**Hand-over after the customer visit: plate dispenser**

The customer makes laboratory instruments and sells them through dealers. It wants an eight-channel microplate dispenser: a bench machine that fills 96-well plates by itself, eight wells at a time. Its users now do this with hand pipettes. Plan for 300 a year.

**Work**
- Plates to ANSI/SLAS 1-2004: 127.76 x 85.48 mm, wells at 9 mm pitch, 14.35 to 44 mm high, up to 0.3 kg filled.
- 100 µl in all 96 wells within 15 s, from start to last well. Doses from 10 to 1,000 µl, within 2% after calibration.
- Nothing may touch the wells or their contents.
- Whatever the liquid touches on its way to the wells must be replaceable in the lab, with a screwdriver at most. Dealers won't travel for that.

**Place**
- At most 600 wide, 350 deep and 330 mm high, without leads and hoses. One person carries it: 13 kg at most.
- 230 V, 100 W, IEC 61010-1.
- Buffer gets spilt daily. It must drain away and never reach the mains or the control electronics.
- People reach in all day and want no hood. A hand that a moving part catches during filling may feel 50 N at most. A hand also leans on the work surface, with 100 N.

**Given**
- The customer's own 7 inch touch panel: frame 226.5 x 163 mm, cut-out 215 x 152 mm, 24 V, RS-485.

**Money and maker**
- Works cost: €1,200 with assembly.
- The maker is a sheet-metal and machining shop. It has €30,000 for all tooling and two fitters for assembly. Dealers do the repairs, with ordinary hand tools.

---

## What 15 seconds a plate asks

A plate is twelve columns. Eleven steps of 9 mm at 0.12 s take 1.3 s. Bringing up the plate takes 0.4 s and lowering the tips up to 2.8 s. About 10.5 s remain for 12 x 100 µl, or 114 µl/s in each channel.

The liquid must also leave as a jet, or a drop hangs on the tip. With a 0.36 mm bore (0.10 mm²), 140 µl/s leaves at 1.4 m/s. The jet sets the pump's speed, not the clock.

## Choices that shape the machine

| Question | Option | At the brief's limits | Result |
|---|---|---|---|
| Pump | Eight syringes | 1,000 µl a well is 12 ml a channel: twelve fills of a 1 ml syringe, with valves to clean | out |
| | Pressure bottle, eight valves | 10 µl flows for 0.07 s; 2% of that is 1.4 ms, on wetted valves | out |
| | Peristaltic | only tube, adapter and tip get wet | chosen |
| Motion | Tips travel | eight full tubes swing with every step | out |
| | Plate travels | sweeps 338 mm of a 482 mm base | chosen |
| Screen | Above the pump | 282 + 163 = 445 mm high | out |
| | Beside the pump | 507 mm wide | chosen |
| Shells | Injection moulded | tools half a metre wide would use up the tooling money | out |
| | 1 mm steel | 7.9 kg/m² | out |
| | 2.8 mm formed ABS | 2.9 kg/m² | chosen |

The pump stands in a tower on the left, with the screen on the right leaning back 28°. The plate runs in front. The pump head's lowest edge is at 154 mm and a 44 mm plate reaches 127 mm, so plates pass below the head.

## Eight tubes, one rotor

Ten 8 mm rollers on a 32 mm circle squeeze eight silicone tubes of 1 mm bore and 1 mm wall. The bed's arc spans 48° and the rollers are 36° apart, so at least one always shuts the tube. The working gap is 1.6 mm, 80% of the two walls.

I estimate 62 µl a turn, to be calibrated by weight. Then 100 µl is 1.6 turns, or 16 whole pockets between rollers, and every such dose ends at the same roller position. At 170 rpm a plate's 19.2 turns take 6.8 s.

Torque: 8 tubes x 2 rollers x 7 N x 0.1 drag x 20 mm = 0.22 N m, with the 7 N still to be measured. The tightest setting needs about twice that. The 57 mm stepper gives 1.2 N m running, so it drives 1:1 through a jaw coupling. The rotor runs in a sealed 8 x 16 x 5 bearing at each end. The rear end plate's spigot passes through the pump bracket into the motor housing, which lines up head and motor.

Each tube has its own cartridge, hooked under a tie rod and snapped under a bar. A cam with seven clicks moves its bed about 0.1 mm a click, to match the channels. A guard wraps the rollers' open side at 2.5 mm. Slots in it let a split tube drain.

## Plate and tips near hands

**Carriage.** A 12 mm rail and a toothed belt lie under the deck. A cranked bracket rises through a slot behind it. One motor turn is 40 mm, so a column is 720 microsteps. Stepping about 0.7 kg at 2.5 m/s² takes 1.8 N; the drive gives 28 N. The motor is set to 1 A of its 1.5 A, so it stalls at 0.28 N m / 6.4 mm = 44 N.

**Lift.** An 8 x 2 screw moves the tips through 57 mm and holds them without power. The arm only rests on the nut, so tips that meet a hand press with the arm's weight, about 1.3 N. Shoulder pins let the nut run on for 54.5 mm.

## Where spilt buffer goes

- The tips prime into a lift-out trough. A drip pan under it roofs rail and belt.
- Liquid on the deck falls through the carriage's slot into a gutter, whose spouts end 4 mm below the floor.
- The console's front wall parts the wet base from the electrics. Its edge squeezes a 5 mm foam strip to 3.5 mm. Hose and leads cross at least 12 mm above the floor.

## Materials and processes at 300 a year

| Pieces | Material and process | What the process asks |
|---|---|---|
| Rear and base shells | ABS, vacuum formed, routed | 1.5° draft, round edges, openings cut afterwards |
| Floor, motor and idler brackets | 2 mm steel, laser, bent, zinc | bend radii; holes near bends drilled later |
| Rear cover | 1 mm steel, laser, powder | flat |
| Deck, blue panel | 3 mm aluminium, laser, powder | flat |
| Pump bracket, axis bed | 6 mm aluminium, laser, then drilled in a jig | threads and fits after cutting |
| End plates, motor housing, tip arm, slider, shelf, tray | aluminium, milled | few set-ups |
| Shaft, rollers; flanges | stainless; aluminium, turned | collet work |
| Cartridge, bed, cam | acetal, injection moulded | 0.6° draft |
| Carrier bracket, clamp strip | bare stainless, laser; bracket then bent | order of bends; threads cut afterwards |
| Trough, drain socket | PP, milled, turned | cutter radii; round body |
| Gutter, drip pan | ABS, milled | cutter radii in corners |

Only the three cartridge pieces, at 2,400 a year each, earn injection moulds.

**Bought:** motors, rails, belt, pulleys, bearings, bushes, coupling, 24 V supply, pump driver, inlet, switches, touch panel, tubes, adapters and tips.

## Leads and tubes

Mains runs only from the inlet to the supply, both on the floor. The power button switches 24 V. Floor and cover are earthed. No electric lead moves; the eight tubes have slack for the lift. The drain hose lies between two fixed barbs and comes off with neither trough nor cover.

## Building and repairing it

Pump head, tower, console and carriage are built as separate groups, so two fitters can work side by side. After feet, inlet and hose outlet, the tower goes on the floor, then electrics, console, carriage, base and rear cover. Ten M3 screws open the back, and inlet and hose outlet stay on the floor. To change a tube, press the cartridge's trigger, swing it up and lift it out. Tubes and tips pull off by hand. Two slotted screws free the adapters.

## Check against the brief

- **Plates:** met. The pocket is 128.3 x 86 mm and may not be milled smaller, as the standard allows plates up to 128.26 x 85.98 mm. Tips clear a 44 mm plate by 30 mm and come down to 3.7 mm above a 14.35 mm one.
- **0.3 kg:** met. With the tray, 4.7 N x 48 mm on the bracket's 60 mm³ section is 4 MPa; 304 yields at 205 MPa.
- **15 s:** about 11 s by calculation, before the pump's ramps; to be tested.
- **10 to 1,000 µl, 2%:** to be tested. 10 µl is under two pockets, so roller position matters most there; how to correct for it without a home switch on the rotor has to be worked out. Nothing senses a lost step.
- **No contact:** jet to be tested.
- **Replaceable wetted parts:** met, with one screwdriver.
- **Size:** met, 507 x 315 x 295 mm over the hose barb, within 600 x 350 x 330 mm.
- **13 kg:** to be weighed. Drawn pieces and bought parts come to about 12 kg, too close to call; floor and rear cover, 3.4 kg together, are the first place to save.
- **230 V, 100 W:** met by the load list. 3 A x 24 V = 72 W, leaving 28 W for losses.
- **IEC 61010-1:** missed by the pump, the rest to be tested. With cartridges lifted the rotor is open and has no interlock; this is the main fault. A switch must cut the pump driver's 24 V as soon as any of the eight cartridges is unlatched; how it senses all eight has to be worked out. The model below still lacks this switch and the slot's splash shield, and it can't be released without both. There is no emergency stop, only the power button, the inlet's switch and the screen's stop command; the risk assessment must settle whether these suffice.
- **Spills:** missed at the tip arm's slot and on the level deck, the rest to be tested. Carriage motor, one home switch and the light strip sit on the wet side, at 24 V or less. Drops clinging to the cranked bracket can reach the rail block until the bracket gets a drip edge, and splashes can enter the tip arm's slot. A shield behind the slot must keep them off the controller and pump driver and lead them to the floor's drain holes; its room beside the lift has to be worked out. The deck is level, so a film stays on it: it needs a fall to the slot. The gutter drips on the bench; the customer must be asked whether that will do.
- **No hood, 50 N:** missed by the open rotor, the rest to be tested. There is no hood. With cartridges lifted nothing stops the pump, and its rollers push a finger with 1.2 N m / 20 mm = 60 N or more; the missing switch must prevent this. The carriage stalls at 44 N by calculation; its impact is to be tested. At 0.4 A the lift would raise the arm with 80 N or more, and pull it down as hard over the last 2.5 mm of full travel if the arm is held at the very top. Its driver is therefore set to 0.13 A, a tenth of the current at which the motor gives 0.28 N m. A screw that holds by itself passes on at most half the torque, so 0.028 N m x 2π / 2 mm x 0.5 = 44 N; this force, and whether the lift then still rises without losing steps, are to be tested.
- **100 N on the deck:** not shown. The pillars see only 2.3 MPa, but stand on the 2 mm floor between feet 404 mm apart. The floor's bending and the deck's weak spot, the 5 mm bridge behind the trough, must be calculated, then tested; either may need a rib.
- **Touch panel:** met, cut-out 215 x 152 mm as given.
- **€1,200 and €30,000:** not costed; quotes for pieces and tools and an assembly time are needed before release. Formed shells, laser-cut plates, steppers without encoders and only three small moulds serve them.
- **Two fitters:** assembly time to be tested.
- **Dealers' repairs:** to be tested. Screws hold shells, pump, drives and boards; the rotor also needs circlip pliers.

design.py (build123d, millimetres) builds the pieces and their assembly, and ends with product, the parts list, where each made piece names the folder of its shop programs. Its other words: bodies: what moves as one, the first standing still; joins: how the copies of a body hold; joints: a tree, each at 0 in the pose drawn; stops: copies that meet at the end of a range; couples: gears, screws, belts and cables; cables: drawn only; order: each copy with the way it comes from, and how far; show: about six seconds of the product at work; limbs: a latch, tab or flap that bends as part of its piece; carries: the load of its use; yearly: how many are made in a year; spec: the ratings, loads, sizes and flows of such a product; drives: what moves each axis; tools: tool points with their payload; unit: two parts of one bought reducer or screw. Part 1 of 3:

FILE: design.py
"""Eight-channel microplate dispenser: peristaltic pump, tip lift and plate carrier.

x runs to the right from the middle, y to the rear from the blue panel's face, z up from the bench.
"""
import functools
import math

from build123d import *


RIGHT, LEFT, BACK, FRONT, UP, DOWN = (1, 0, 0), (-1, 0, 0), (0, 1, 0), (0, -1, 0), (0, 0, 1), (0, 0, -1)
PITCH = {3: 0.5, 4: 0.7, 5: 0.8, 6: 1, 8: 1.25, 22: 1}
CLEAR = {3: 3.4, 4: 4.5, 5: 5.5}
SINK = {3: 6.72, 4: 8.96}  # ISO 10642 heads
LEAD_IN = 0.5
CLINCH = {3: (4.2, 6.3, 1.5), 4: (5.4, 7.9, 2), 5: (6.4, 8.7, 2)}  # shank, body, height


def square(across, along=None, x=0, y=0):
    """Four points on a rectangle about x, y."""
    return [(x + i * across / 2, y + j * (along or across) / 2) for j in (-1, 1) for i in (-1, 1)]


def row(count, pitch, middle=0):
    return [middle + (k - (count - 1) / 2) * pitch for k in range(count)]


def polar(radius, degrees, x=0, y=0):
    return x + radius * math.cos(math.radians(degrees)), y + radius * math.sin(math.radians(degrees))


# Shells
SKIRT_Z, WALL, DRAFT = 12, 2.8, 1.5  # the draft is the forming tool's
TAPER = math.tan(math.radians(DRAFT))
SHELL_HALF, SHELL_DEPTH, SHELL_TOP, SHELL_R, CREST_R = 249, 176, 295, 9, 10
LEDGE_Z, LEDGE_FALL, SLOPE_FOOT, LEAN = 102, 8, 27, 28
TOWER_X, TOWER_W, TOWER_FOOT, TOWER_TOP, TOWER_R, COVE_R = -109, 208, 70, 282, 12, 4
GATE_HALF, GATE_TOP, GATE_R = 237.6, 17.5, 3.5  # the front wall parts the wet base from the electrics, and the floor passes under it
WALL_SEAL = (6, 5)  # foam on the floor, which the front wall's edge squeezes by 30%
SET_DOWN, SET_BACK = 10, 3.5  # the console comes in high, is set down with its spouts through the floor, and is pushed home round the blue panel
HOSE_PORT, HOSE_PORT_D, LEAD_PORT, LEAD_PORT_SIZE = (-210, 31), 8, (205, 33), (26, 14)
BACK_T, BACK_W, HATCH_TOP = 10, 27, 276
SEAM = 0.15
REAR_Y = SHELL_DEPTH + SEAM + BACK_T
BASE_HALF, BASE_FRONT, BASE_R, RIM_R = 241, -117, 19, 4
DECK_Z, DECK_T, DECK_HALF, DECK_FRONT, DECK_R, DECK_LAP = 75, 3, 231.5, -107, 10, 3.7
DECK_SLOT = (258, 6)
DECK_SEAL, DECK_GAP = 3, 2  # foam between the deck and the front wall, beside the slot
DRIP_Z, DRIP_PLAY = 8, 1.5  # spouts end 4 below the floor, and keep this far from their holes' rims
GUTTER, GUTTER_Z, GUTTER_WALL, GUTTER_DRAINS = (266, 15, 14), GATE_TOP, 2, [(x, -9.5) for x in row(3, 100)]
GUTTER_SPOUT = (9, 6, GUTTER_Z - DRIP_Z)
PILLARS, PILLAR = [(-138, -12), (138, -12), (-75, -98), (-5, -98)], 8
LIGHT_X, LIGHT_Z, LIGHT_L, LIGHT_W = -37, 44, 287, 3
DIFFUSER = (297, 12, 2.2)  # flange behind the wall
POST_W, POST_T, POST_HOLE = 18, 16, 12
BUTTON_Y, BUTTON_Z, BUTTON_D = 145, 236, 22
SCREEN_X, SCREEN_UP, BEZEL, SCREEN_CUT, SCREEN_DEPTH = 120.5, 114.5, (226.5, 163, 6), (215, 152), 30
PICTURE, FILM = (154, 86), (203, 153, 0.4)  # the front film lies in a recess of the bezel
SCREEN_CLAMPS = square(150, SCREEN_CUT[1] + 8)

# Floor and rear cover
FLOOR_T, FLOOR_GAP, FLOOR_LIP, LIP_HALF = 2, 1, 22, 220
FLOOR_TOP = SKIRT_Z + FLOOR_T
POST_H = DECK_Z - DECK_T - FLOOR_TOP
FEET = square(404, 236, 0, 30)
FOOT_D = 26
NOSE_HALF, POST_SLOT = GATE_HALF - 0.4, 7  # the slots take up the shells' shrinkage
WEEP_D, WEEPS = 8, [(x, y) for y, xs in ((-92, row(2, 250)), (-12, row(2, 410)), (14, row(3, 150, 40)), (166, [-176])) for x in xs]  # in the base, behind the wall and by the drain outlet
DOWEL, DOWEL_SEAT, DOWELS = (5, 10), 4.98, [(x, -30) for x in row(2, 270, -5)]  # they locate the axis bed
TAB, TABS = (20, 1.8), row(2, 150, TOWER_X)  # they locate the pump bracket
COVER_T, COVER_INSET, COVER_TOP, COVER_SCREW_INSET = 1, 12, 286, 19
LIP_SCREWS = [(x, 26) for x in row(3, 170)]
INLET_AT, INLET_CUT, INLET_SCREWS, INLET_L, INLET_WALL = (185, 62), (28, 48), 38, 40, (62, 96)
DRAIN_AT = (HOSE_PORT[0], 25)
VENTS = [(x, z) for middle, z in ((-125, 225), (-125, 75), (115, 225), (60, 75)) for x in row(14, 9, middle)]
VENT = (40, 3.5)

# Pump
PUMP_X, PUMP_Z = -149, 190
PANEL, PANEL_Z, PANEL_T, PANEL_R, PANEL_GAP = (179, 160), 187, 3, 5, 0.6
PANEL_SCREWS = square(86, x=PUMP_X, y=PUMP_Z)
CHANNELS, CARTRIDGE_PITCH, CARTRIDGE_T = 8, 8.5, 8.3
END_T, FACE_T, STACK = 11, 0.6, CHANNELS * CARTRIDGE_PITCH
HEAD_Y = -END_T - STACK / 2
END_OUTLINE = [(-43.5, -36), (8.5, -36), (9.5, -27, 4.5), (28, -27), (43, -11), (43, 24), (-43.5, 24)]
FACE_OUTLINE = [(-41.5, -33.5), (4.5, -33.5), (4.5, -24), (15, -24), (33.5, -5), (33.5, 2), (39, 2), (39, 22.5), (-41.5, 22.5)]
RODS, ROD_D, ROD_SEAT = [(-32, -13.5), (32, -13.5)], 7, 3
STACK_HOLES = [(-19, 0), (19, 0)]
LATCH_U, LATCH_W, LATCH = 39.5, -3.5, 6
SPIGOT_D, SPIGOT_L = 24, 12
BEARING = (8, 16, 5)  # 688-2RS, with a rubber seal on each side
BEARING_SEAT, BEARING_JOURNAL, BEARING_FLOAT = BEARING[1] + 0.01, BEARING[0] + 0.008, 0.1  # H7 and m5: the end plates draw off their bearings
WELL_D, WELL_DEPTH, LIP_D = 43, 5, 14.4
ROLLERS, ROLLER_D, ROLLER_CIRCLE, JOURNAL_D, JOURNAL_L, JOURNAL_LEAD = 10, 8, 16, 2.97, 4.8, 0.8
ROLLER_AT = [polar(ROLLER_CIRCLE, 90 + 360 * k / ROLLERS) for k in range(ROLLERS)]
FLANGE_D, FLANGE_T, HUB_D, HUB_L, FLANGE_BORE, KEY = 40, 4, 20, 5.4, 10, (3, 6)
KEYWAY = (KEY[0] + 0.03, FLANGE_BORE / 2 + 1.4)  # DIN 6885
CIRCLIP, CIRCLIP_GROOVE, CIRCLIP_RECESS = (9.6, 13, 1), 1.1, (19, 2)  # DIN 471 for a shaft of 10
BUSH = (3, 4.5, 7.5, 0.75)  # bore, outside, collar, collar's thickness
BUSH_OVER = (0.06, 0.03)  # bore and outside as delivered; pressed in, the bore closes to 3.03 (E10) and leaves the journal 0.06 of play
FLANGE_FACE = STACK / 2 + 0.4
ROLLER_L = 2 * (FLANGE_FACE - BUSH[3] - 0.2)
GUARD_R, GUARD_T, GUARD_FROM, GUARD_SPAN, GUARD_SEAT, GUARD_PLAY = 22.5, 2, 215, 150, 2, 0.4
GUARD_LOW, GUARD_DRAIN, GUARD_DRAINS = 270, (24, 4), row(CHANNELS, CARTRIDGE_PITCH)  # a slot across the guard's low line under each tube, too narrow for a finger
SHAFT_D, SHAFT_SHOULDER, SHAFT_SEAT, SHAFT_TAIL, SHAFT_FLAT = 14, FLANGE_FACE - HUB_L, STACK / 2 + WELL_DEPTH, 68, 3.5
SHAFT_NOSE, SHAFT_SLOT, KEY_SEAT = STACK / 2 + END_T, (2.5, 3), 1.8
CIRCLIP_AT = FLANGE_FACE + FLANGE_T - CIRCLIP_RECESS[1]
KEYS_AT = row(2, SHAFT_SHOULDER + CIRCLIP_AT)
TUBE_D, TUBE_BORE, TUBE_W, TUBE_DEPTH, TUBE_END = 3, 1, 7, 5, 50
PINCH_R = ROLLER_CIRCLE + ROLLER_D / 2 + 1.6  # the bed's track at work: on the middle click the gap is 80% of the tube's two walls
BED_LIFT = 0.3  # the tube takes up the play of pins, hook and bushes, and the frame gives
BED_R = PINCH_R - BED_LIFT
BED_SPAN = 24  # each way, then a tangent ramp: one or two rollers always shut the tube, and they push the bed sideways least
WEB_T, LEAF_Y, LEAF_T, MOULD_DRAFT = 3, 3.1, 5.1, 0.6
BED_LOW, TRACK_W, CHEEK_R, CHEEK_PAD = 11.5, 4.4, PINCH_R - 1, (24.5, 1.5)  # the tube, 3.9 wide when pinched, runs between two cheeks
CAM_AT, CAM_R, CAM_THROW, BED_PIVOT, STUD_D = (24, 39.5), 8, 1.5, (-29, 19), 3
CAM_TOP, CLICK, CLICKS, RATCHET, PAWL, PAWL_PRELOAD = 6.5, 6.5, 7, (10.5, 11.1), (2.5, 14), 0.2  # the pawl gives 17 N/mm, and holds the lever with 4 N or more
PAWL_NOSE, PAWL_ROOT = CAM_AT[0] - RATCHET[0] - 0.1 + PAWL_PRELOAD, CAM_AT[1] - PAWL[1]
LEVER, LEVER_TURN, LEVER_STOP = (28, 6.5, 3.8), -15, 21  # length and widths; its direction on the middle click, and its swing each way
TIE_R, TIE_TOP = CHEEK_PAD[0] + 0.8, 29.5  # the web arches over the bed's cheek and ties the frame's sides together
HOOK_ANGLE, HOOK_PLAY, HOOK_T, HOOK_LIP, HOOK_WALL = 60, 0.08, 3.4, 3, 17  # the mouth rises at this angle, between the lip and the leg's wall
BARB, FLEXURE, FLEXURE_W, BRIDGE_TOP = 1.5, (38.5, 1.6), (11.5, 20), 2.8
TRIGGER_U, TRIGGER_W, TRIGGER_RISE = 52, (11, 14), 1
STEM, STEM_T = (44.3, 47.3), 2.2  # carries the trigger, in front of the stop
FRAME_HALF, STOP_POST, STOP = 43, (2.5, 3.8), (5, 6)
STOPS_U = row(2, 2 * FRAME_HALF + STOP[1] + 0.2)

# Pump bracket, motor housing and stays
BRACKET_T, BRACKET_W, BRACKET_TOP = 6, 186, 272
BRACKET_BACK = PANEL_T + BRACKET_T
NEMA23, NEMA23_HOLES, NEMA23_PILOT, NEMA23_L = 56.4, 47.14, 38.1, 76
NEMA17, NEMA17_HOLES, NEMA17_PILOT = 42.3, 31, 22
HOUSING_L, HOUSING_FLOOR, COUPLING_Y, COUPLING = 42, 4, 14, (20, 25)
COUPLING_SCREWS = (4.5, 20.5)
STAY_X, STAY_T, STAY_W, STAY_H, STAY_L, STAY_HOLE = (-202, -38), 3, 22, 126, 102, 14.5
STAY_UP, STAY_ALONG = (31, 71, 111), (26, 91)

SLOT_X, SLOT_Z, SLOT_L, SLOT_W, SLOT_RIM, SLOT_RIM_T, SLOT_RIM_R = -47.5, 177.5, 74, 6, 18, 2, 7
ARM_Z, ARM_T, ARM_H, ARM_FRONT, ARM_HEEL, ARM_NECK = 189, 4, 26, -100, -4, 6
LEDGE_W, LEDGE_T, LEDGE_CORNER, STRIP_W, STRIP_T = 13, 6.5, 3, 10, 1.5
ARM_X = SLOT_X - ARM_T / 2
TIP_X, TIP_L, WELL_PITCH, WORK_Y = ARM_X + ARM_T + 0.5 + STRIP_W / 2, 31.5, 9, -51
TIP_BORE = 0.36  # at 140 to 175 microlitres a second the jet leaves at 1.4 to 1.7 m/s (Weber number 9 to 15) and breaks off clean
TIPS_Y, THUMBS_Y = row(CHANNELS, WELL_PITCH, WORK_Y), row(2, 84, WORK_Y)
LUER = (5, 7, 1.5)  # body, collar, collar's thickness
THUMB_HEAD, THUMB_NECK = (10, 2.5), (6, 4)
LIFT_X, LIFT_Z, LIFT_RANGE = -72, 205, (-56, 1)
MGN9 = dict(w=9, h=6.5, pitch=20, holes=6, length=115, sunk=3.5, block=(40, 20, 10), under=2, screws=(16, 15), tapped=3)
LIFT_RAIL_Z, LEAD_Y, LEAD, LEAD_L = LIFT_Z + sum(LIFT_RANGE) / 2, 35, 2, 100
SLIDER_Y, SLIDER_T, SLIDER_HALF, SLIDER_LOW, SLIDER_HIGH, FLAG = BRACKET_BACK + MGN9["block"][2], 7.5, 12, -20, 14, (2, 16)
ARM_SCREWS_Z, ARM_TAIL, NUT_SCREWS, NUT_SHELF = row(2, 21, LIFT_Z - 5), 10.5, row(2, 16), 4
NUT_BOSS, NUT_FLANGE, LIFT_PIN, SHELF_HOLES = 1.5, 3.5, (4, 60), (8.6, 4.3)  # the holes clear the lead screw and the pins
GIVE = LIFT_PIN[1] - NUT_BOSS - NUT_SHELF
SHELF_Z, SHELF_T, SHELF_W, SHELF_SCREWS = 108, 8, 44, row(2, 14)
STOP_HEAD = 7
LIFT_STOPS = [(LIFT_X - 8.5, LIFT_Z + end + way * (MGN9["block"][0] + STOP_HEAD) / 2) for end, way in zip(LIFT_RANGE, (-1, 1))]
LIFT_SWITCH, SWITCH_SCREWS = (ARM_X - FLAG[0] / 2, 234), row(2, 19)

# Plate carrier
CARRIER_X, CARRIER_RANGE = 57.5, (-165, 35)
TRAY, TRAY_Z, POCKET, POCKET_R = (138, 94, 7), 78, (128.3, 86, 2), 1.5  # the pocket takes an ANSI/SLAS 1-2004 plate, with corners down to R1.58
PLATE, DEEP_H, PLATE_H, NEST = (127.76, 85.48), 31.5, 14.35, 1.5
TROUGH, TROUGH_LIP, TROUGH_WALL, TROUGH_FLOOR, DRAIN_Y, SPOUT = (25, 79, 15), (2, 1), 2, 3, -85, (8, 5, 14)
TROUGH_CORNERS = (1, 5.5)  # front and rear, under the lip: it goes in one way only
PAN_GAP, PAN_WALL, PAN_DEPTH, PAN_FLOOR, PAN_KERB, PAN_BOSS = 2, 3, 17, 2, (14, 10, 2), (12, 4)  # the kerb rings the hole for the trough's spout
PIPE, PIPE_Y = (8, 6, DECK_Z - DECK_T - PAN_DEPTH - DRIP_Z), -102
SUMP, SUMP_BORE, SUMP_PORT, SUMP_THREAD, ORING, ORING_GROOVE, ORING_Z = (20, 40), (8.2, 19.5), 24, 11, (7.5, 1.5), (10.4, 2), 36
BED_X, BED_Y, BED_STEP, BED_T = (-182, 190), (-56, -4), (144, -17), 6
BED_TOP = FLOOR_TOP + BED_T
BED_SCREWS = square(210, 12, -5, -30)
MGN12 = dict(w=12, h=8, pitch=25, holes=10, length=250, sunk=4.5, block=(45.4, 27, 13), under=3, screws=(20, 20), tapped=3.5)
RAIL_X, RAIL_Y = CARRIER_X + sum(CARRIER_RANGE) / 2, -48
BLOCK_TOP = BED_TOP + MGN12["block"][2]
SHEET_T, WASHER_T = 2, 0.8
CRANK_T, CRANK_W, CRANK_Y, CRANK_TOP, CRANK_NOSE, FLAG_Y, FLAG_Z = 3, 40, -3, 80, -34, -70, 22
TRAY_SCREWS = square(28, 13, 0, -21.5)
BELT_Y, BELT_W, BELT_T, PULLEY_TEETH, BELT_PITCH, PULLEY_D = -21, 6, 1, 20, 2, 12.22
PULLEY_X, IDLER_X, PULLEY_Z = 165, -160, BLOCK_TOP + CRANK_T + BELT_T + PULLEY_D / 2
CLAMP_SCREWS = row(2, 12, BELT_Y)
MOTOR_Y, IDLER_Y = -35, -26.5
MOTOR_FEET = [(x, -18) for x in row(2, 28, PULLEY_X)]
IDLER_FEET = [(x, -45) for x in row(2, 18, IDLER_X)]
BUFFER = (10, 12)
BUFFERS = [(CARRIER_X + end + way * (MGN12["block"][0] + BUFFER[0]) / 2, -36) for end, way in zip(CARRIER_RANGE, (-1, 1))]
CARRIER_SWITCH, SWITCH_STANDOFF = (CARRIER_X + CRANK_W / 2 + 30, FLAG_Y), 4  # the switch stands clear of the floor
SWITCH_Z = SKIRT_Z + SWITCH_STANDOFF

# Electrics
SUPPLY, SUPPLY_AT, SUPPLY_LIFT = (129, 97, 30), (159, 72), 5
SUPPLY_SCREWS = [(78 - SUPPLY[0] / 2, y) for y in row(2, 33)]  # the LRS-100's two M3 holes, 78 from its terminal end
DRIVER, DRIVER_AT, DRIVER_SCREWS = (118, 75.5, 34), (-113, 110), row(2, 112)
BOARD, BOARD_AT, BOARD_SCREWS, STANDOFF_L = (90, 100, 1.6), (36, 98), square(80, 90), 10
BOARD_Z = SKIRT_Z + STANDOFF_L
SOCKETS = {"power": (37, 26), "carrier motor": (20, -43), "lift motor": (-14, -43), "carrier home": (38, -26), "lift home": (-38, -24),
           "pump driver": (-38, 21.25), "screen": (-15.5, 43), "light strip": (38, -6), "button lamp": (14, 43)}
EARTH_AT, COVER_EARTH_AT = [(145, 135), (120, 135), (120, 160)], (142, 112)  # a stud each for the inlet, the supply and the cover
LUG, LOCK_WASHER_T = (8, 0.8, 3.6, 13), 0.5  # ring, thickness, barrel, reach
LEAD_CLIPS, HOSE_CLIP, CLIP_Z, WALL_CLIP_Z = [(150, 12, RIGHT), (208, -42, FRONT), (165, -90, LEFT)], (DRAIN_AT[0], 120, BACK), DRAIN_AT[1], 150


# ---------------------------------------------------------------- features

def facing(point, way, x=None):
    """A place at point with its z along way."""
    return Plane(point, x_dir=x or (BACK if abs(way[0]) > 0.5 else RIGHT), z_dir=way).location


def block(x, y, z, mode=Mode.ADD):
    """A box between two values on each axis."""
    with Locations((sum(x) / 2, sum(y) / 2, sum(z) / 2)):
        Box(abs(x[1] - x[0]), abs(y[1] - y[0]), abs(z[1] - z[0]), mode=mode)


def rounds(points, way, d, length, mode=Mode.ADD):
    """Cylinders that stand on the points and rise along way."""
    with Locations(*[facing(p, way) for p in points]):
        Cylinder(d / 2, length, align=(Align.CENTER, Align.CENTER, Align.MIN), mode=mode)


def holes(points, way, d, depth):
    rounds(points, way, d, depth, Mode.SUBTRACT)


def tapped(points, way, d, depth):
    """Blind threads, drilled three pitches deeper."""
    holes(points, way, d, depth)
    holes(points, way, d - PITCH[d], depth + 3 * PITCH[d])


def lead_in(point, way, d, size=LEAD_IN):
    """The chamfer at a bore's mouth."""
    with Locations(facing(point, way)):
        Cone(d / 2 + size, d / 2, size, align=(Align.CENTER, Align.CENTER, Align.MIN), mode=Mode.SUBTRACT)


def countersunk(points, way, d, depth):
    holes(points, way, CLEAR[d], depth)
    with Locations(*[facing(p, way) for p in points]):
        Cone(SINK[d] / 2, d / 2, (SINK[d] - d) / 2, align=(Align.CENTER, Align.CENTER, Align.MIN), mode=Mode.SUBTRACT)


def outline(corners, plane=Plane.XY, radius=0):
    """A sketch through corners (x, y) or (x, y, radius)."""
    with BuildSketch() as sketch:
        flat = [c[:2] for c in corners]
        turn = sum(a[0] * b[1] - a[1] * b[0] for a, b in zip(flat, flat[1:] + flat[:1]))
        Polygon(*(flat if turn > 0 else flat[::-1]), align=None)
        for x, y, r in [(*c, radius)[:3] for c in corners]:
            if r:
                fillet(sketch.vertices().sort_by_distance((x, y, 0))[0], r)
    return sketch.sketch.moved(plane.location)


def folded(line, t, plane):
    """The section of a sheet of thickness t along its middle line, with square bends of inner radius t."""
    line = [Vector(*p) for p in line]
    ways = [(b - a).normalized() for a, b in zip(line, line[1:])]
    sides = []
    for side in (1, -1):
        corners = []
        for p, a, b in zip(line, ways[:1] + ways, ways + ways[-1:]):
            turn = round(a.cross(b).Z)
            across = Vector(-a.Y - b.Y, a.X + b.X) * (side * t / (2 if turn else 4))
            corners.append(((p + across).X, (p + across).Y, abs(turn) * (t if turn == side else 2 * t)))
        sides.append(corners)
    return outline(sides[0] + sides[1][::-1], plane)


def turned(profile):
    """Revolves (radius, z) corners about z."""
    revolve(outline(profile, Plane.XZ), Axis.Z)


def at_z(points, z):
    return [(x, y, z) for x, y in points]


def at_y(points, y):
    return [(x, y, z) for x, z in points]


# ---------------------------------------------------------------- places

def side_x(y, z=SKIRT_Z, inset=0):
    """Half the rear shell's width; it narrows to the front and to the top."""
    return SHELL_HALF - inset + (y - z + SKIRT_Z) * TAPER


def back_corners(inset, top, radius):
    """An outline on the rear face that follows the shell's sides, from the right foot over the top to the left one."""
    right = [(side_x(SHELL_DEPTH, FLOOR_TOP, inset), FLOOR_TOP, 0), (side_x(SHELL_DEPTH, top, inset), top, radius)]
    return right + [(-x, z, r) for x, z, r in right[::-1]]


SLOPE = Plane((SCREEN_X, *polar(SCREEN_UP, 90 - LEAN, SLOPE_FOOT, LEDGE_Z)), x_dir=RIGHT, z_dir=(0, *polar(1, 180 - LEAN)))
BUTTON = Plane((side_x(BUTTON_Y, BUTTON_Z), BUTTON_Y, BUTTON_Z), x_dir=(-TAPER, 0, 1), z_dir=(1, -TAPER, TAPER))
WALL_CLIP = Plane((side_x(BUTTON_Y, WALL_CLIP_Z, WALL), BUTTON_Y, WALL_CLIP_Z), x_dir=BUTTON.x_dir, z_dir=-BUTTON.z_dir)
LIGHT = Plane((LIGHT_X, BASE_FRONT + WALL + (LIGHT_Z - SKIRT_Z) * TAPER, LIGHT_Z), x_dir=RIGHT, z_dir=(0, *polar(1, 180 - DRAFT)))
POST_IN = WALL + FLOOR_T * TAPER + POST_HOLE
BASE_POSTS = ([((s * (BASE_HALF - POST_IN), y), 90 - 90 * s) for s in (-1, 1) for y in (-80, -14)]
              + [((x, BASE_FRONT + POST_IN), -90) for x in (-214, 214)])
SHELL_POSTS = [((s * side_x(y, inset=POST_IN), y), 90 - s * (90 + DRAFT)) for s in (-1, 1) for y in (28, 154)]
COVER_SCREWS = [(s * round(side_x(SHELL_DEPTH, z, COVER_SCREW_INSET)), z) for s in (-1, 1) for z in (45, 160, 270)] + [(0, (HATCH_TOP + COVER_TOP) / 2)]
STAY_FEET = [(x + STAY_HOLE, BRACKET_BACK + y) for x in STAY_X for y in STAY_ALONG]
STAY_SCREWS = [(x + STAY_HOLE, FLOOR_TOP + z) for x in STAY_X for z in STAY_UP]
ROD_SCREWS = [(PUMP_X + u, PUMP_Z + w) for u, w in RODS]
HOUSING_SCREWS = square(NEMA23_HOLES, x=PUMP_X, y=PUMP_Z)
SHELF_FIXINGS = [(LIFT_X + x, SHELF_Z + SHELF_T / 2) for x in SHELF_SCREWS]
LIFT_RAIL_SCREWS = [(LIFT_X, z) for z in row(MGN9["holes"], MGN9["pitch"], LIFT_RAIL_Z)]
LIFT_SWITCH_SCREWS = [(LIFT_SWITCH[0] + x, LIFT_SWITCH[1]) for x in SWITCH_SCREWS]
RAIL_SCREWS = [(x, RAIL_Y) for x in row(MGN12["holes"], MGN12["pitch"], RAIL_X)]
CARRIER_SWITCH_SCREWS = [(CARRIER_SWITCH[0], CARRIER_SWITCH[1] + y) for y in SWITCH_SCREWS]
SUPPLY_FEET = [(SUPPLY_AT[0] + x, SUPPLY_AT[1] + y) for x, y in SUPPLY_SCREWS]
SUPPLY_PADS = [(SUPPLY_AT[0] + 10 - SUPPLY[0] / 2, y) for y in row(2, 70, SUPPLY_AT[1])]
DRIVER_FEET = [(DRIVER_AT[0] + x, DRIVER_AT[1]) for x in DRIVER_SCREWS]
BOARD_FEET = [(BOARD_AT[0] + x, BOARD_AT[1] + y) for x, y in BOARD_SCREWS]
INLET_FIXINGS = [(x, INLET_AT[1]) for x in row(2, INLET_SCREWS, INLET_AT[0])]
CARTRIDGES_Y = row(CHANNELS, CARTRIDGE_PITCH, HEAD_Y - CARTRIDGE_T / 2)


# ---------------------------------------------------------------- shells

@functools.cache
def shell_body(inset, past=0):
    """Console and tower as one solid, inset from the outer skin and drawn on past the trim lines."""
    low, back, lean = SKIRT_Z - past, SHELL_DEPTH + past, math.radians(LEAN)
    ledge = lambda y: LEDGE_Z - inset + (y - SLOPE_FOOT) * math.tan(math.radians(LEDGE_FALL))
    top = lambda y: SHELL_TOP - inset - (SHELL_DEPTH - y) * TAPER
    slope = lambda z: SLOPE_FOOT + inset / math.cos(lean) + (z - LEDGE_Z) * math.tan(lean)
    foot, crest = slope(ledge(SLOPE_FOOT + inset)), slope(top(slope(SHELL_TOP)))
    with BuildPart() as tower:
        with BuildSketch(Plane.XZ.offset(-inset)):
            with Locations((TOWER_X, (TOWER_TOP + TOWER_FOOT) / 2)):
                Rectangle(TOWER_W - 2 * inset * (1 - TAPER), TOWER_TOP - TOWER_FOOT - 2 * inset)
        extrude(amount=inset + 10 - SHELL_DEPTH, taper=-DRAFT)
        fillet(tower.edges().filter_by(lambda e: abs(e.tangent_at().Y) > 0.9).group_by(Axis.Z)[-1], TOWER_R - inset)
    with BuildPart() as body:
        side = [(inset, low), (back, low - past), (back, top(back)), (crest, top(crest), CREST_R - inset), (foot, ledge(foot), SHELL_R + inset), (inset, ledge(inset))]
        extrude(outline(side, Plane.YZ), 2 * SHELL_HALF, both=True)
        for s in (-1, 1):
            split(bisect_by=Plane((s * side_x(0, inset=inset), 0, SKIRT_Z), z_dir=(s, -TAPER, TAPER)), keep=Keep.BOTTOM)
        add(tower.part)
        skin = lambda: body.edges().filter_by(lambda e: e.center().Z > low + 1 and e.center().Y < back - 1)
        fillet(skin().filter_by(lambda e: abs(e.center().X - TOWER_X) < TOWER_W / 2 + 8 and e.center().Y > inset + 0.1 and e.is_interior), COVE_R + inset)
        fillet(skin().filter_by(lambda e: abs(e.center().X) > SHELL_HALF - 15 or e.center().Y < inset + 0.01), SHELL_R - inset)
    return body.part


def make_rear_shell():
    """Its inside is the forming tool's; its front face, which base, deck and gutter meet, is skimmed to the wall's thickness."""
    skin, room = shell_body(0), shell_body(WALL, 5)
    with BuildPart() as shell:
        add(skin)
        add(room, mode=Mode.SUBTRACT)
        with BuildSketch(Plane.XZ):
            with Locations((TOWER_X, PANEL_Z)):
                RectangleRounded(PANEL[0] + 2 * PANEL_GAP, PANEL[1] + 2 * PANEL_GAP, PANEL_R + PANEL_GAP)
            RectangleRounded(2 * GATE_HALF, 2 * GATE_TOP, GATE_R)
            with Locations(HOSE_PORT):
                Circle(HOSE_PORT_D / 2)
            with Locations(LEAD_PORT):
                SlotOverall(*LEAD_PORT_SIZE)
        extrude(amount=-WALL - 1, mode=Mode.SUBTRACT)
        with BuildSketch(SLOPE):  # the touch panel's cut-out
            RectangleRounded(*SCREEN_CUT, 3)
        extrude(amount=WALL + 1, both=True, mode=Mode.SUBTRACT)
        with BuildSketch(BUTTON):  # IEC 60947-5-1 mounting hole
            Circle((BUTTON_D + 0.3) / 2)
        extrude(amount=WALL + 1, both=True, mode=Mode.SUBTRACT)
    return shell.part


def make_back_frame():
    """Closes the rear shell with a rounded edge; it is cemented on, filled and painted with it."""
    with BuildPart() as frame:
        extrude(outline(back_corners(0, SHELL_TOP, SHELL_R) + back_corners(BACK_W, HATCH_TOP, 10)[::-1], Plane.XZ), -BACK_T)
        rim = frame.edges().group_by(Axis.Y)[-1].filter_by(lambda e: e.center().Z > HATCH_TOP + 1 or (abs(e.center().X) > SHELL_HALF - SHELL_R and e.center().Z > FLOOR_TOP + 1))
        fillet(rim, SHELL_R - 1)
        holes(at_y(COVER_SCREWS, BACK_T), FRONT, 4, 7)
    return frame.part


@functools.cache
def base_body(inset, past=0):
    """The base as one solid, inset from the outer skin and drawn on past the trim lines."""
    out = past * TAPER - inset
    half, front = BASE_HALF + out, BASE_FRONT - out
    with BuildPart() as body:
        plan = [(-half, front, BASE_R + out), (half, front, BASE_R + out), (half, 2 * BASE_R, BASE_R), (-half, 2 * BASE_R, BASE_R)]
        extrude(outline(plan, Plane.XY.offset(SKIRT_Z - past)), DECK_Z + WALL - inset - SKIRT_Z + past, taper=DRAFT)
        fillet(body.edges().group_by(Axis.Z)[-1], RIM_R - inset)
        if not past:
            split(bisect_by=Plane.XZ.offset(SEAM), keep=Keep.TOP)
    return body.part


def make_base_shell():
    skin, room = base_body(0), base_body(WALL, 5)
    with BuildPart() as shell:
        add(skin)
        add(room, mode=Mode.SUBTRACT)
        with BuildSketch(Plane.XY.offset(DECK_Z)):
            RectangleRounded(2 * DECK_HALF, -2 * DECK_FRONT, DECK_R)
        extrude(amount=WALL + 1, both=True, mode=Mode.SUBTRACT)
        with BuildSketch(LIGHT):
            SlotOverall(LIGHT_L + 0.2, LIGHT_W + 0.2)
        extrude(amount=WALL + 1, both=True, mode=Mode.SUBTRACT)
    return shell.part


def make_shell_post():
    """Cemented into the shells on a jig with the floor's holes; its slanted face lies on the wall, and in the base the deck rests on its top."""
    with BuildPart() as post:
        extrude(outline([(POST_HOLE - POST_W, 0), (POST_HOLE, 0), (POST_HOLE - POST_H * TAPER, POST_H), (POST_HOLE - POST_W, POST_H)], Plane.XZ), POST_T / 2, both=True)
        with Locations((0, 0, 11)):
            Cone(2.5, 0, 1.5, align=(Align.CENTER, Align.CENTER, Align.MIN), mode=Mode.SUBTRACT)
        holes([(0, 0, 0)], UP, 5, 11)
    return post.part


def trough_outline(play=0):
    """The trough under its lip, or with play the deck's opening."""
    w, l, (front, rear) = TROUGH[0] / 2 + play, TROUGH[1] / 2 + play, TROUGH_CORNERS
    return outline([(-w, -l, front + play), (w, -l, front + play), (w, l, rear + play), (-w, l, rear + play)])


def make_deck():
    half, front, (slot, gap) = DECK_HALF + DECK_LAP, DECK_FRONT - DECK_LAP, DECK_SLOT
    with BuildPart() as deck:
        extrude(outline([(-half, front, DECK_R + DECK_LAP), (half, front, DECK_R + DECK_LAP), (half, -DECK_GAP), (slot / 2, -DECK_GAP), (slot / 2, -gap, 1.5),
                         (-slot / 2, -gap, 1.5), (-slot / 2, -DECK_GAP), (-half, -DECK_GAP)]), -DECK_T)
        extrude(Pos(TIP_X, WORK_Y) * trough_outline(0.4), -DECK_T, mode=Mode.SUBTRACT)
    return deck.part


def make_gutter():
    """Cemented to the front wall under the carrier's slot; what is spilt on the deck leaves by its spouts, which reach through the floor and drip on the bench."""
    (length, width, height), t = GUTTER, GUTTER_WALL
    half, spouts = length / 2 - t, at_z(GUTTER_DRAINS, 0)
    with BuildPart() as gutter:
        block(row(2, length), (-width, 0), (0, height))
        extrude(outline([(-half, t - width, 3.5), (half, t - width, 3.5), (half, 0), (-half, 0)], Plane.XY.offset(t)), height - t, mode=Mode.SUBTRACT)
        rounds(spouts, DOWN, GUTTER_SPOUT[0], GUTTER_SPOUT[2])
        holes([(x, y, t) for x, y, _ in spouts], DOWN, GUTTER_SPOUT[1], t + GUTTER_SPOUT[2])
    return gutter.part


def make_deck_pillar():
    """Props the deck where the trough's opening weakens it."""
    with BuildPart() as pillar:
        with BuildSketch():
            RegularPolygon(PILLAR / 2, 6, major_radius=False)
        extrude(amount=POST_H)
        tapped([(0, 0, 0)], UP, 4, 10)
    return pillar.part


def make_diffuser():
    with BuildPart() as diffuser:
        with BuildSketch():
            RectangleRounded(*DIFFUSER[:2], 2)
        extrude(amount=-DIFFUSER[2])
        with BuildSketch():
            SlotOverall(LIGHT_L, LIGHT_W)
        extrude(amount=WALL)
    return diffuser.part


def make_trough():
    (w, l, depth), (lip, lip_t) = TROUGH, TROUGH_LIP
    with BuildPart() as trough:
        extrude(trough_outline(), -depth)
        with BuildSketch():
            RectangleRounded(w + 2 * lip, l + 2 * lip, 2)
        extrude(amount=lip_t)
        with BuildSketch(Plane.XY.offset(lip_t)):
            RectangleRounded(w - 2 * TROUGH_WALL, l - 2 * TROUGH_WALL, 3.5)
        extrude(amount=TROUGH_FLOOR - depth - lip_t, mode=Mode.SUBTRACT)
        rounds([(0, DRAIN_Y - WORK_Y, -depth)], DOWN, SPOUT[0], SPOUT[2])  # plugs into the drain socket
        chamfer(trough.edges().group_by(Axis.Z)[0], LEAD_IN)
        holes([(0, DRAIN_Y - WORK_Y, TROUGH_FLOOR - depth)], DOWN, SPOUT[1], TROUGH_FLOOR + SPOUT[2])
    return trough.part


def make_drip_pan():
    """Bonded under the deck all round the trough's opening, as a roof over rail and belt; what creeps under the trough's lip leaves by its pipe."""
    half, front, rear = TROUGH[0] / 2 + PAN_GAP, PIPE_Y - WORK_Y - PIPE[0] / 2, TROUGH[1] / 2 + PAN_GAP
    spout, outlet, (kerb, hole, high), (boss, deep) = (0, DRAIN_Y - WORK_Y), (0, PIPE_Y - WORK_Y), PAN_KERB, PAN_BOSS
    with BuildPart() as pan:
        with BuildSketch():
            with Locations((0, (front + rear) / 2)):
                RectangleRounded(2 * (half + PAN_WALL), rear - front + 2 * PAN_WALL, 3.5 + PAN_WALL)
        extrude(amount=-PAN_DEPTH)
        with BuildSketch():
            with Locations((0, (front + rear) / 2)):
                RectangleRounded(2 * half, rear - front, 3.5)
        extrude(amount=PAN_FLOOR - PAN_DEPTH, mode=Mode.SUBTRACT)
        rounds([(*spout, PAN_FLOOR - PAN_DEPTH)], UP, kerb, high)
        holes([(*spout, -PAN_DEPTH)], UP, hole, PAN_FLOOR + high)
        rounds([(*outlet, -PAN_DEPTH)], DOWN, boss, deep)
        holes([(*outlet, -PAN_DEPTH)], DOWN, PIPE[0] + 0.1, deep)
        holes([(*outlet, -PAN_DEPTH)], UP, PIPE[1], PAN_FLOOR)
        lead_in((*outlet, -PAN_DEPTH - deep), UP, PIPE[0] + 0.1)
    return pan.part


def make_drip_pipe():
    """Cemented into the pan's boss; it reaches through the floor and drips on the bench."""
    d, bore, length = PIPE
    with BuildPart() as pipe:
        rounds([(0, 0, 0)], UP, d, length)
        holes([(0, 0, 0)], UP, bore, length)
    return pipe.part


def make_drain_socket():
    """Stands on the floor and keeps the hose, so that the trough lifts out of its O-ring; its screw is tightened with the trough in place."""
    (d, top), (bore, depth), (groove, width) = SUMP, SUMP_BORE, ORING_GROOVE
    with BuildPart() as sump:
        rounds([(0, 0, 0)], UP, d, top)
        holes([(0, 0, top)], DOWN, bore, depth)
        lead_in((0, 0, top), DOWN, bore, 2 * LEAD_IN)
        holes([(0, 0, ORING_Z - width / 2)], UP, groove, width)
        holes([(-d / 2, 0, SUMP_PORT)], RIGHT, 6, d / 2)
        tapped([(0, 0, 0)], UP, 4, SUMP_THREAD)
    return sump.part


def make_floor():
    """Its rear lip carries the mains inlet and the drain outlet, so that the cover comes off without them."""
    edge, front, (inlet_x, inlet_z) = REAR_Y - 2 * FLOOR_T, BASE_FRONT + WALL + FLOOR_GAP, INLET_AT
    half = [(NOSE_HALF, front, BASE_R - WALL - FLOOR_GAP), (NOSE_HALF, WALL + FLOOR_GAP, 1),
            (side_x(0, inset=WALL + FLOOR_GAP), WALL + FLOOR_GAP, 6), (side_x(edge, inset=WALL + FLOOR_GAP), edge, 6)]
    (left, right), top, lip = row(2, INLET_WALL[0], inlet_x), INLET_WALL[1] - SKIRT_Z, Plane.XZ.offset(-REAR_Y)
    with BuildPart() as floor:
        extrude(outline(half + [(-x, y, r) for x, y, r in half[::-1]]), FLOOR_T)
        extrude(folded([(edge - 5, FLOOR_T / 2), (REAR_Y - FLOOR_T / 2, FLOOR_T / 2), (REAR_Y - FLOOR_T / 2, FLOOR_LIP)], FLOOR_T, Plane.YZ), LIP_HALF, both=True)
        extrude(outline([(left, FLOOR_LIP), (right, FLOOR_LIP), (right, top, 5), (left, top, 5)], lip), FLOOR_T)
        with BuildSketch(lip):
            with Locations((inlet_x, inlet_z - SKIRT_Z)):
                RectangleRounded(*INLET_CUT, 2)
        extrude(amount=FLOOR_T, mode=Mode.SUBTRACT)
        for d, points in ((CLINCH[3][0], LIP_SCREWS), (CLEAR[3], INLET_FIXINGS), (8.3, [DRAIN_AT])):
            holes([(x, REAR_Y, z - SKIRT_Z) for x, z in points], FRONT, d, FLOOR_T)
        for d, points in ((CLEAR[4], BED_SCREWS + PILLARS), (CLEAR[3], SUPPLY_FEET), (4, EARTH_AT), (DOWEL[0] + 0.15, DOWELS[:1]), (CLEAR[5], [(TIP_X, DRAIN_Y)]),
                          (WEEP_D, WEEPS), (CLINCH[4][0], FEET + STAY_FEET + DRIVER_FEET), (CLINCH[3][0], BOARD_FEET + CARRIER_SWITCH_SCREWS)):
            holes(at_z(points, 0), UP, d, FLOOR_T)
        with BuildSketch():
            with Locations(*[p for p, _ in BASE_POSTS + SHELL_POSTS]):
                SlotOverall(POST_SLOT, CLEAR[4])
            with Locations(DOWELS[1]):
                SlotOverall(DOWEL[0] + 2, DOWEL[0] + 0.15)
            with Locations(*[(x, y - SET_BACK / 2) for x, y in GUTTER_DRAINS]):
                SlotCenterToCenter(SET_BACK, GUTTER_SPOUT[0] + 2 * DRIP_PLAY, rotation=90)
            with Locations((TIP_X, front)):  # the drip pipe slides into this notch with the base
                SlotCenterToCenter(2 * (PIPE_Y - front), PIPE[0] + 2 * DRIP_PLAY, rotation=90)
            for x, play in zip(TABS, (0.2, 1)):
                with Locations((x, PANEL_T + BRACKET_T / 2)):
                    Rectangle(TAB[0] + play, BRACKET_T + 0.3)
        extrude(amount=FLOOR_T, mode=Mode.SUBTRACT)
    return floor.part


def make_rear_cover():
    with BuildPart() as cover:
        with BuildSketch(Plane.XZ):
            add(outline([(x, z, 5) for x, z, _ in back_corners(COVER_INSET, COVER_TOP, 5)]))
            with Locations(*VENTS):
                SlotOverall(*VENT, rotation=90, mode=Mode.SUBTRACT)
            with Locations(INLET_AT):
                RectangleRounded(INLET_SCREWS + 11, INLET_CUT[1] + 6, 6, mode=Mode.SUBTRACT)
        extrude(amount=-COVER_T)
        for d, points in ((CLEAR[3], COVER_SCREWS + LIP_SCREWS), (15, [DRAIN_AT]), (4, [COVER_EARTH_AT])):
            holes(at_y(points, 0), BACK, d, COVER_T)
    return cover.part


# ---------------------------------------------------------------- pump tower

def make_blue_panel():
    with BuildPart() as panel:
        with BuildSketch(Plane.XZ):
            with Locations((TOWER_X, PANEL_Z)):
                RectangleRounded(*PANEL, PANEL_R)
            with Locations((SLOT_X, SLOT_Z)):
                RectangleRounded(SLOT_W + 1, SLOT_L + SLOT_W + 1, 2, mode=Mode.SUBTRACT)
        extrude(amount=-PANEL_T)
        holes(at_y(PANEL_SCREWS + ROD_SCREWS, 0), BACK, CLEAR[4], PANEL_T)
        holes([(PUMP_X, 0, PUMP_Z)], BACK, SPIGOT_D + 1, PANEL_T)
    return panel.part


def make_slot_rim():
    with BuildPart() as rim:
        with BuildSketch():
            RectangleRounded(SLOT_RIM, SLOT_L + SLOT_RIM, SLOT_RIM_R)
            RectangleRounded(SLOT_W, SLOT_L + SLOT_W, 1.5, mode=Mode.SUBTRACT)
        extrude(amount=SLOT_RIM_T)
    return rim.part


def make_pump_bracket():
    with BuildPart() as plate:
        with BuildSketch(Plane.XZ):
            with Locations((TOWER_X, (BRACKET_TOP + FLOOR_TOP) / 2)):
                RectangleRounded(BRACKET_W, BRACKET_TOP - FLOOR_TOP, 4)
            with Locations(*[(x, FLOOR_TOP) for x in TABS]):
                RectangleRounded(TAB[0], 2 * TAB[1], 1)
            with Locations((TOWER_X + 3, 62)):
                RectangleRounded(120, 64, 10, mode=Mode.SUBTRACT)
            with Locations((SLOT_X, SLOT_Z)):
                SlotCenterToCenter(SLOT_L, SLOT_W + 2, rotation=90, mode=Mode.SUBTRACT)
        extrude(amount=-BRACKET_T)
        for d, points in ((SPIGOT_D, [(PUMP_X, PUMP_Z)]), (CLEAR[4], ROD_SCREWS), (4, PANEL_SCREWS + STAY_SCREWS + LIFT_STOPS), (3, LIFT_RAIL_SCREWS + LIFT_SWITCH_SCREWS)):
            holes(at_y(points, 0), BACK, d, BRACKET_T)
        countersunk(at_y(HOUSING_SCREWS + SHELF_FIXINGS, 0), BACK, 4, BRACKET_T)
    return plate.part


def make_stay():
    t, start = STAY_T, 2 * STAY_T
    with BuildPart() as stay:
        extrude(outline([(start, start), (STAY_L, start), (STAY_L, 20, 5), (20, STAY_H, 5), (start, STAY_H)], Plane.YZ), t)
        extrude(folded([(t / 2, start + 2), (t / 2, t / 2), (STAY_W, t / 2)], t, Plane.XY.offset(14)), STAY_H - 14)
        extrude(folded([(t / 2, start + 2), (t / 2, t / 2), (STAY_W, t / 2)], t, Plane.XZ.offset(-14)), 14 - STAY_L)
        holes([(STAY_HOLE, 0, z) for z in STAY_UP], BACK, CLEAR[4], t)
        holes([(STAY_HOLE, y, 0) for y in STAY_ALONG], UP, CLEAR[4], t)
    return stay.part


def make_motor_housing():
    """Pilots the NEMA 23 face on the pump head's spigot; the two side holes give way to the coupling's screws."""
    with BuildPart() as housing:
        with BuildSketch():
            RectangleRounded(NEMA23, NEMA23, 3)
        extrude(amount=HOUSING_L)
        holes([(0, 0, HOUSING_L)], DOWN, NEMA23_PILOT + 0.05, HOUSING_L - HOUSING_FLOOR)
        holes([(0, 0, 0)], UP, SPIGOT_D, HOUSING_FLOOR)
        lead_in((0, 0, HOUSING_L), DOWN, NEMA23_PILOT + 0.05)
        lead_in((0, 0, 0), UP, SPIGOT_D)
        tapped(at_z(square(NEMA23_HOLES), 0), UP, 4, 9)
        tapped(at_z(square(NEMA23_HOLES), HOUSING_L), DOWN, 4, 9)
        holes([(0, -NEMA23 / 2, COUPLING_Y - BRACKET_BACK + z) for z in COUPLING_SCREWS], BACK, 8, NEMA23 / 2)
    return housing.part


def guard_arc(past=0):
    """The rotor guard's middle line, drawn on by some degrees at both ends."""
    ends = [polar(GUARD_R + GUARD_T / 2, a) for a in row(3, GUARD_SPAN / 2 + past, GUARD_FROM + GUARD_SPAN / 2)]
    return Edge.make_three_point_arc(*ends)

def end_plate(inward):
    """An end plate of the pump head with its outer face at z = 0; inward is the sign of z toward the rotor."""
    way, back, inner = (0, 0, inward), (0, 0, -inward), inward * END_T
    with BuildPart() as plate:
        extrude(outline(END_OUTLINE, radius=2), inner)
        if inward > 0:
            rounds([(0, 0, 0)], back, SPIGOT_D - 0.05, SPIGOT_L)
            holes([(0, 0, 0)], back, LIP_D, SPIGOT_L)
            chamfer(plate.edges().group_by(Axis.Z)[0], LEAD_IN)
        else:
            holes(at_z(RODS, 0), way, 7.5, 4.2)
            holes(at_z(STACK_HOLES, 0), way, 4, END_T)
        holes([(0, 0, inner)], back, WELL_D, WELL_DEPTH)
        holes([(0, 0, inner)], back, BEARING_SEAT, WELL_DEPTH + BEARING[2] + BEARING_FLOAT)
        lead_in((0, 0, inward * (END_T - WELL_DEPTH)), back, BEARING_SEAT)
        holes([(0, 0, inner)], back, LIP_D, END_T)
        holes(at_z(RODS, inner), back, ROD_D + 0.1, ROD_SEAT)
        holes(at_z(RODS, inner), back, CLEAR[4], END_T)
        with BuildSketch(Plane.XY.offset(inner)):
            SlotArc(guard_arc(GUARD_PLAY), GUARD_T + 0.2)
        extrude(amount=-inward * GUARD_SEAT, mode=Mode.SUBTRACT)
        block((LATCH_U - LATCH / 2, LATCH_U + LATCH), row(2, LATCH + 0.1, LATCH_W), (0, inner), Mode.SUBTRACT)
        tapped([(LATCH_U - LATCH / 2, LATCH_W, inner / 2)], LEFT, 3, 7.5)
    return plate.part


def make_front_plate():
    return end_plate(-1)


def make_rear_plate():
    return end_plate(1)


def make_face_plate():
    with BuildPart() as plate:
        extrude(outline(FACE_OUTLINE, radius=0.8), FACE_T)
        for d, points in ((24, [(0, 0)]), (7, STACK_HOLES), (8, RODS[:1])):
            holes(at_z(points, 0), UP, d, FACE_T)
    return plate.part


def make_rotor_guard():
    """Lies in grooves of the end plates and wraps the rollers' open side at an even 2.5, so that no wedge can draw a finger in.

    What a split tube loses, and the water that rinses the rollers, drops through its slots onto the deck."""
    half, (length, width), outer = STACK / 2 + GUARD_SEAT - 0.3, GUARD_DRAIN, GUARD_R + GUARD_T
    ends = row(2, math.degrees((length - width) / (GUARD_R + GUARD_T / 2)), GUARD_LOW)
    with BuildPart() as guard:
        revolve(outline([(GUARD_R, -half), (outer, -half), (outer, half), (GUARD_R, half)], Plane.XZ.rotated((0, 0, GUARD_FROM))), Axis.Z, GUARD_SPAN)
        with BuildSketch(Plane.XZ.rotated((0, 0, ends[0]))) as slots:
            with Locations(*[(GUARD_R, z) for z in GUARD_DRAINS]):
                Rectangle(3 * GUARD_T, width)
        revolve(slots.sketch, Axis.Z, ends[1] - ends[0], mode=Mode.SUBTRACT)
        for end in ends:
            with Locations(*[facing((*polar(GUARD_R, end), z), (*polar(1, end), 0), UP) for z in GUARD_DRAINS]):
                Cylinder(width / 2, 3 * GUARD_T, mode=Mode.SUBTRACT)
    return guard.part


def make_tie_rod():
    r, end = ROD_D / 2, STACK / 2 + ROD_SEAT
    with BuildPart() as rod:
        turned([(0, -end), (r - 0.3, -end), (r, 0.3 - end), (r, end - 0.3), (r - 0.3, end), (0, end)])
        tapped([(0, 0, end)], DOWN, 4, 10)
        tapped([(0, 0, -end)], UP, 4, 10)
    return rod.part


def make_latch_bar():
    with BuildPart() as bar:
        Box(LATCH, STACK + 2 * END_T - 0.6, LATCH)
        holes([(LATCH / 2, y, 0) for y in row(2, STACK + END_T)], LEFT, CLEAR[3], LATCH)
    return bar.part


def shaft_half(end):
    """The rotor shaft's outline from the middle to an end, as (radius, z)."""
    journal, tail, seat, body, outer = BEARING_JOURNAL / 2, (BEARING[0] - 0.02) / 2, (FLANGE_BORE - 0.03) / 2, SHAFT_D / 2, SHAFT_SEAT + BEARING[2]
    return [(body, SHAFT_SHOULDER), (seat, SHAFT_SHOULDER), (seat, SHAFT_SEAT - 0.3), (seat - 0.3, SHAFT_SEAT), (journal, SHAFT_SEAT), (journal, outer), (tail, outer + 0.2),
            (tail, end - 0.5), (tail - 0.5, end)]


def make_rotor_shaft():
    with BuildPart() as shaft:
        turned([(0, -SHAFT_NOSE), *[(r, -z) for r, z in shaft_half(SHAFT_NOSE)[::-1]], *shaft_half(SHAFT_TAIL), (0, SHAFT_TAIL)])
        for side in (-1, 1):  # DIN 471 grooves
            near, far = side * CIRCLIP_AT, side * (CIRCLIP_AT + CIRCLIP_GROOVE)
            revolve(outline([(CIRCLIP[0] / 2, near), (SHAFT_D, near), (SHAFT_D, far), (CIRCLIP[0] / 2, far)], Plane.XZ), Axis.Z, mode=Mode.SUBTRACT)
        with BuildSketch(Plane.XZ.offset(FLANGE_BORE / 2 - KEY_SEAT)):  # DIN 6885 key seats
            with Locations(*[(0, z) for z in KEYS_AT]):
                SlotOverall(KEY[1] + 0.1, KEY[0], rotation=90)
        extrude(amount=KEY[0], mode=Mode.SUBTRACT)
        block((-5, 5), (-SHAFT_FLAT, -5), (SHAFT_TAIL - 10, SHAFT_TAIL), Mode.SUBTRACT)
        block(row(2, SHAFT_SLOT[0]), (-5, 5), (-SHAFT_NOSE, SHAFT_SLOT[1] - SHAFT_NOSE), Mode.SUBTRACT)  # drives a second head
    return shaft.part


def flange_profile():
    return [(FLANGE_D / 2, -FLANGE_T), (FLANGE_D / 2, 0), (HUB_D / 2, 0), (HUB_D / 2, HUB_L - 0.5), (HUB_D / 2 - 0.5, HUB_L)]


def make_rotor_flange():
    with BuildPart() as flange:
        turned([(FLANGE_BORE / 2, -FLANGE_T), *flange_profile(), (FLANGE_BORE / 2, HUB_L)])
        lead_in((0, 0, HUB_L), DOWN, FLANGE_BORE)
        holes([(0, 0, -FLANGE_T)], UP, *CIRCLIP_RECESS)
        holes(at_z(ROLLER_AT, 0), DOWN, BUSH[1], FLANGE_T)
        block(row(2, KEYWAY[0]), (0, KEYWAY[1]), (-FLANGE_T, HUB_L), Mode.SUBTRACT)
    return flange.part


def roller_half():
    r, pin, end = ROLLER_D / 2, JOURNAL_D / 2, ROLLER_L / 2
    return [(r, end - 0.3), (r - 0.3, end), (pin, end), (pin, end + JOURNAL_L - JOURNAL_LEAD), (pin - JOURNAL_LEAD, end + JOURNAL_L)]


@functools.cache
def make_roller():
    half = roller_half() + [(0, ROLLER_L / 2 + JOURNAL_L)]
    with BuildPart() as roller:
        turned([(r, -z) for r, z in half[::-1]] + half)
    return roller.part


def on_lever(along, side, turn=0):
    """A point on the cam lever's upper (1) or lower (-1) flank, from the cam's pin, with the cam turned from its middle click."""
    length, root, tip = LEVER
    return polar(side * (root + (tip - root) * along / length) / 2, LEVER_TURN + turn + 90, *polar(along, LEVER_TURN + turn))


def on_hook(along, across):
    """A point in the cartridge's hook, from the rod's centre: along its mouth, and across it toward the leg."""
    return polar(across, HOOK_ANGLE + 90, *polar(along, HOOK_ANGLE, *RODS[0]))


@functools.cache
def make_cartridge():
    """Hooks under the left tie rod and snaps under the latch bar; its trigger is pressed down to free it. Its front is at z = 0; bed, cam and tube lie in its back.

    The rollers' load seats the rod in the hook, whose wall and lip stop the frame both ways: the bed's pin gives 0.03 mm a newton. It comes off only when it is swung up.
    The latch hangs from a flexure that stands outboard of the barb, so the same load draws it shut. The tube pulls on a stiff post beside it.
    The ends of the opening in the right side stop the cam's lever."""
    (rod_u, rod_w), jaw, side = RODS[0], ROD_D / 2 + HOOK_PLAY, FRAME_HALF
    bar, under, over = LATCH_U - LATCH / 2, LATCH_W - LATCH / 2 - 0.02, LATCH_W + LATCH / 2 + 0.1
    leg, (inner, outer), (foot, root), post = bar - 0.15, row(2, FLEXURE[1], FLEXURE[0]), FLEXURE_W, side - STOP_POST[0]
    back, heel, knee = jaw + HOOK_T, rod_w - jaw - HOOK_T, on_hook(HOOK_WALL, jaw)
    hook = [(-side, heel, 6), (*on_hook(-back * math.tan(math.radians(HOOK_ANGLE / 2)), -back), back - 0.2), (*on_hook(HOOK_LIP, -back), 2), (*on_hook(HOOK_LIP, -jaw), 0.8),
            (*on_hook(-jaw, -jaw), jaw - 0.02), (*on_hook(-jaw, jaw), jaw - 0.02), (*knee, 0.6), (-35, knee[1], 1)]
    window = [(-35, 39, 1), (-32, 40.5, 1), (-22, 33.5, 2), (31, 33.5, 1), (31, root, 1)]
    trigger = [(STEM[1], over + 1.2, 1), (STEM[1], TRIGGER_W[0], 0.5), (TRIGGER_U, TRIGGER_W[0] + TRIGGER_RISE, 1), (TRIGGER_U, TRIGGER_W[1] + TRIGGER_RISE, 1),
               (STEM[0], TRIGGER_W[1], 0.5), (STEM[0], BRIDGE_TOP, 0.5)]
    latch = [(inner, root, 1), (inner, foot, 1), (leg - 3, foot, 1.5), (leg - 3, under - 1.4, 1), (leg - 1.6, under - 2.9), (leg - 0.3, under - 2.9), (bar + BARB, under - 0.7), (bar + BARB, under),
             (leg, under), (leg, over), (bar + 0.5, over), *trigger, (outer, BRIDGE_TOP, 0.5), (outer, root, 0.5)]
    crown = [(post, root, 0.5), (post, STOP_POST[1], 0.5), (side, STOP_POST[1], 0.5), (side, root + 1, 2), (42, 26, 4), (42, 38, 8), (34, 50, 8), (-side, 50, 8)]
    stop = lambda along, way: tuple(Vector(on_lever(along, way, way * LEVER_STOP)) + Vector(CAM_AT))[:2]
    pocket = [(-41, heel + 2.5, 1.2), (-38, heel + 2.5, 1.2), (-38, rod_w + 1.2, 5), (*on_hook(HOOK_WALL - 3.6, jaw + 2.2), 0.8), (-37, knee[1] - 2, 1),
              (-37, 40.2, 1), (-32, 42.9, 1), (-21.4, 35.5, 1), (6, 35.5), (6, 26), (33, 26), (33, root + 2, 1), (40, root + 2, 1), stop(21, -1), stop(28, -1),
              stop(24, 1), stop(12, 1), (33, 48, 3), (-41, 48, 6)]
    with BuildSketch() as web:
        add(outline([(-36, knee[1] - 1.5), on_hook(HOOK_WALL - 2, jaw + 0.3), (-20, 14), (0, root), (32, root), (32, 26), (28, 26, 1), (26, 31, 1.5), (29, 34.5), (15, 34.5),
                     (23, 31, 0.8), (19, TIE_TOP, 2), (-17, TIE_TOP, 2), (-23, 24, 2), (-36, 24)]))
        Circle(TIE_R, mode=Mode.SUBTRACT)
    with BuildPart() as frame:
        extrude(outline(hook + window + latch + crown), -CARTRIDGE_T, taper=MOULD_DRAFT)
        extrude(outline(pocket, Plane.XY.offset(-CARTRIDGE_T)), CARTRIDGE_T - WEB_T, taper=MOULD_DRAFT, mode=Mode.SUBTRACT)
        extrude(web.sketch, -WEB_T)
        with BuildSketch(Plane.XY.offset(-CARTRIDGE_T)):
            with Locations((TRIGGER_U, (BRIDGE_TOP + 0.7 + TRIGGER_W[0]) / 2)):
                Rectangle(2 * (TRIGGER_U - STEM[0]) + 1, TRIGGER_W[0] - BRIDGE_TOP - 0.7)  # room for the tube's stop behind the stem
        extrude(amount=CARTRIDGE_T - STEM_T, taper=MOULD_DRAFT, mode=Mode.SUBTRACT)
        with BuildSketch(Plane.XY.offset(-CARTRIDGE_T)):
            with Locations((0, TUBE_W)):
                Rectangle(2 * TUBE_END, TUBE_D - 0.3)  # the notches in the left leg and the post grip the tube
            with Locations(((31 + (outer + post) / 2) / 2, TUBE_W - 1)):
                Rectangle((outer + post) / 2 - 31, TUBE_D + 4)  # the latch clears it
        extrude(amount=CARTRIDGE_T - TUBE_DEPTH + TUBE_D / 2, taper=MOULD_DRAFT, mode=Mode.SUBTRACT)
        extrude(outline([(-31, 48), (-31, 43), (-21, 35.5), (4, 35.5), (4, 48)], radius=1), -0.6, mode=Mode.SUBTRACT)
        holes(at_z([CAM_AT, BED_PIVOT], 0), DOWN, STUD_D, WEB_T)
    return frame.part


def stud_seat(point):
    holes([(*point, 0)], DOWN, STUD_D + 0.2, LEAF_T)
    holes([(*point, -LEAF_T)], UP, 5.8, 2.2)


def ramp(radius, w):
    """Where the tangent at the end of the bed's arc, taken at that radius, comes down to w."""
    u, top = polar(radius, 90 - BED_SPAN)
    return u + (top - w) / math.tan(math.radians(BED_SPAN)), w


def under_track(radius, below):
    """What lies under the bed's arc and its two ramps, taken at that radius."""
    (u, w), end = ramp(radius, BED_LOW), polar(radius, 90 - BED_SPAN)
    with BuildSketch() as sketch:
        Circle(radius)
        split(bisect_by=Plane.XZ.offset(-end[1]), keep=Keep.BOTTOM)
        add(outline([(-u, below), (u, below), (u, w), end, (-end[0], end[1]), (-u, w)]))
    return sketch.sketch
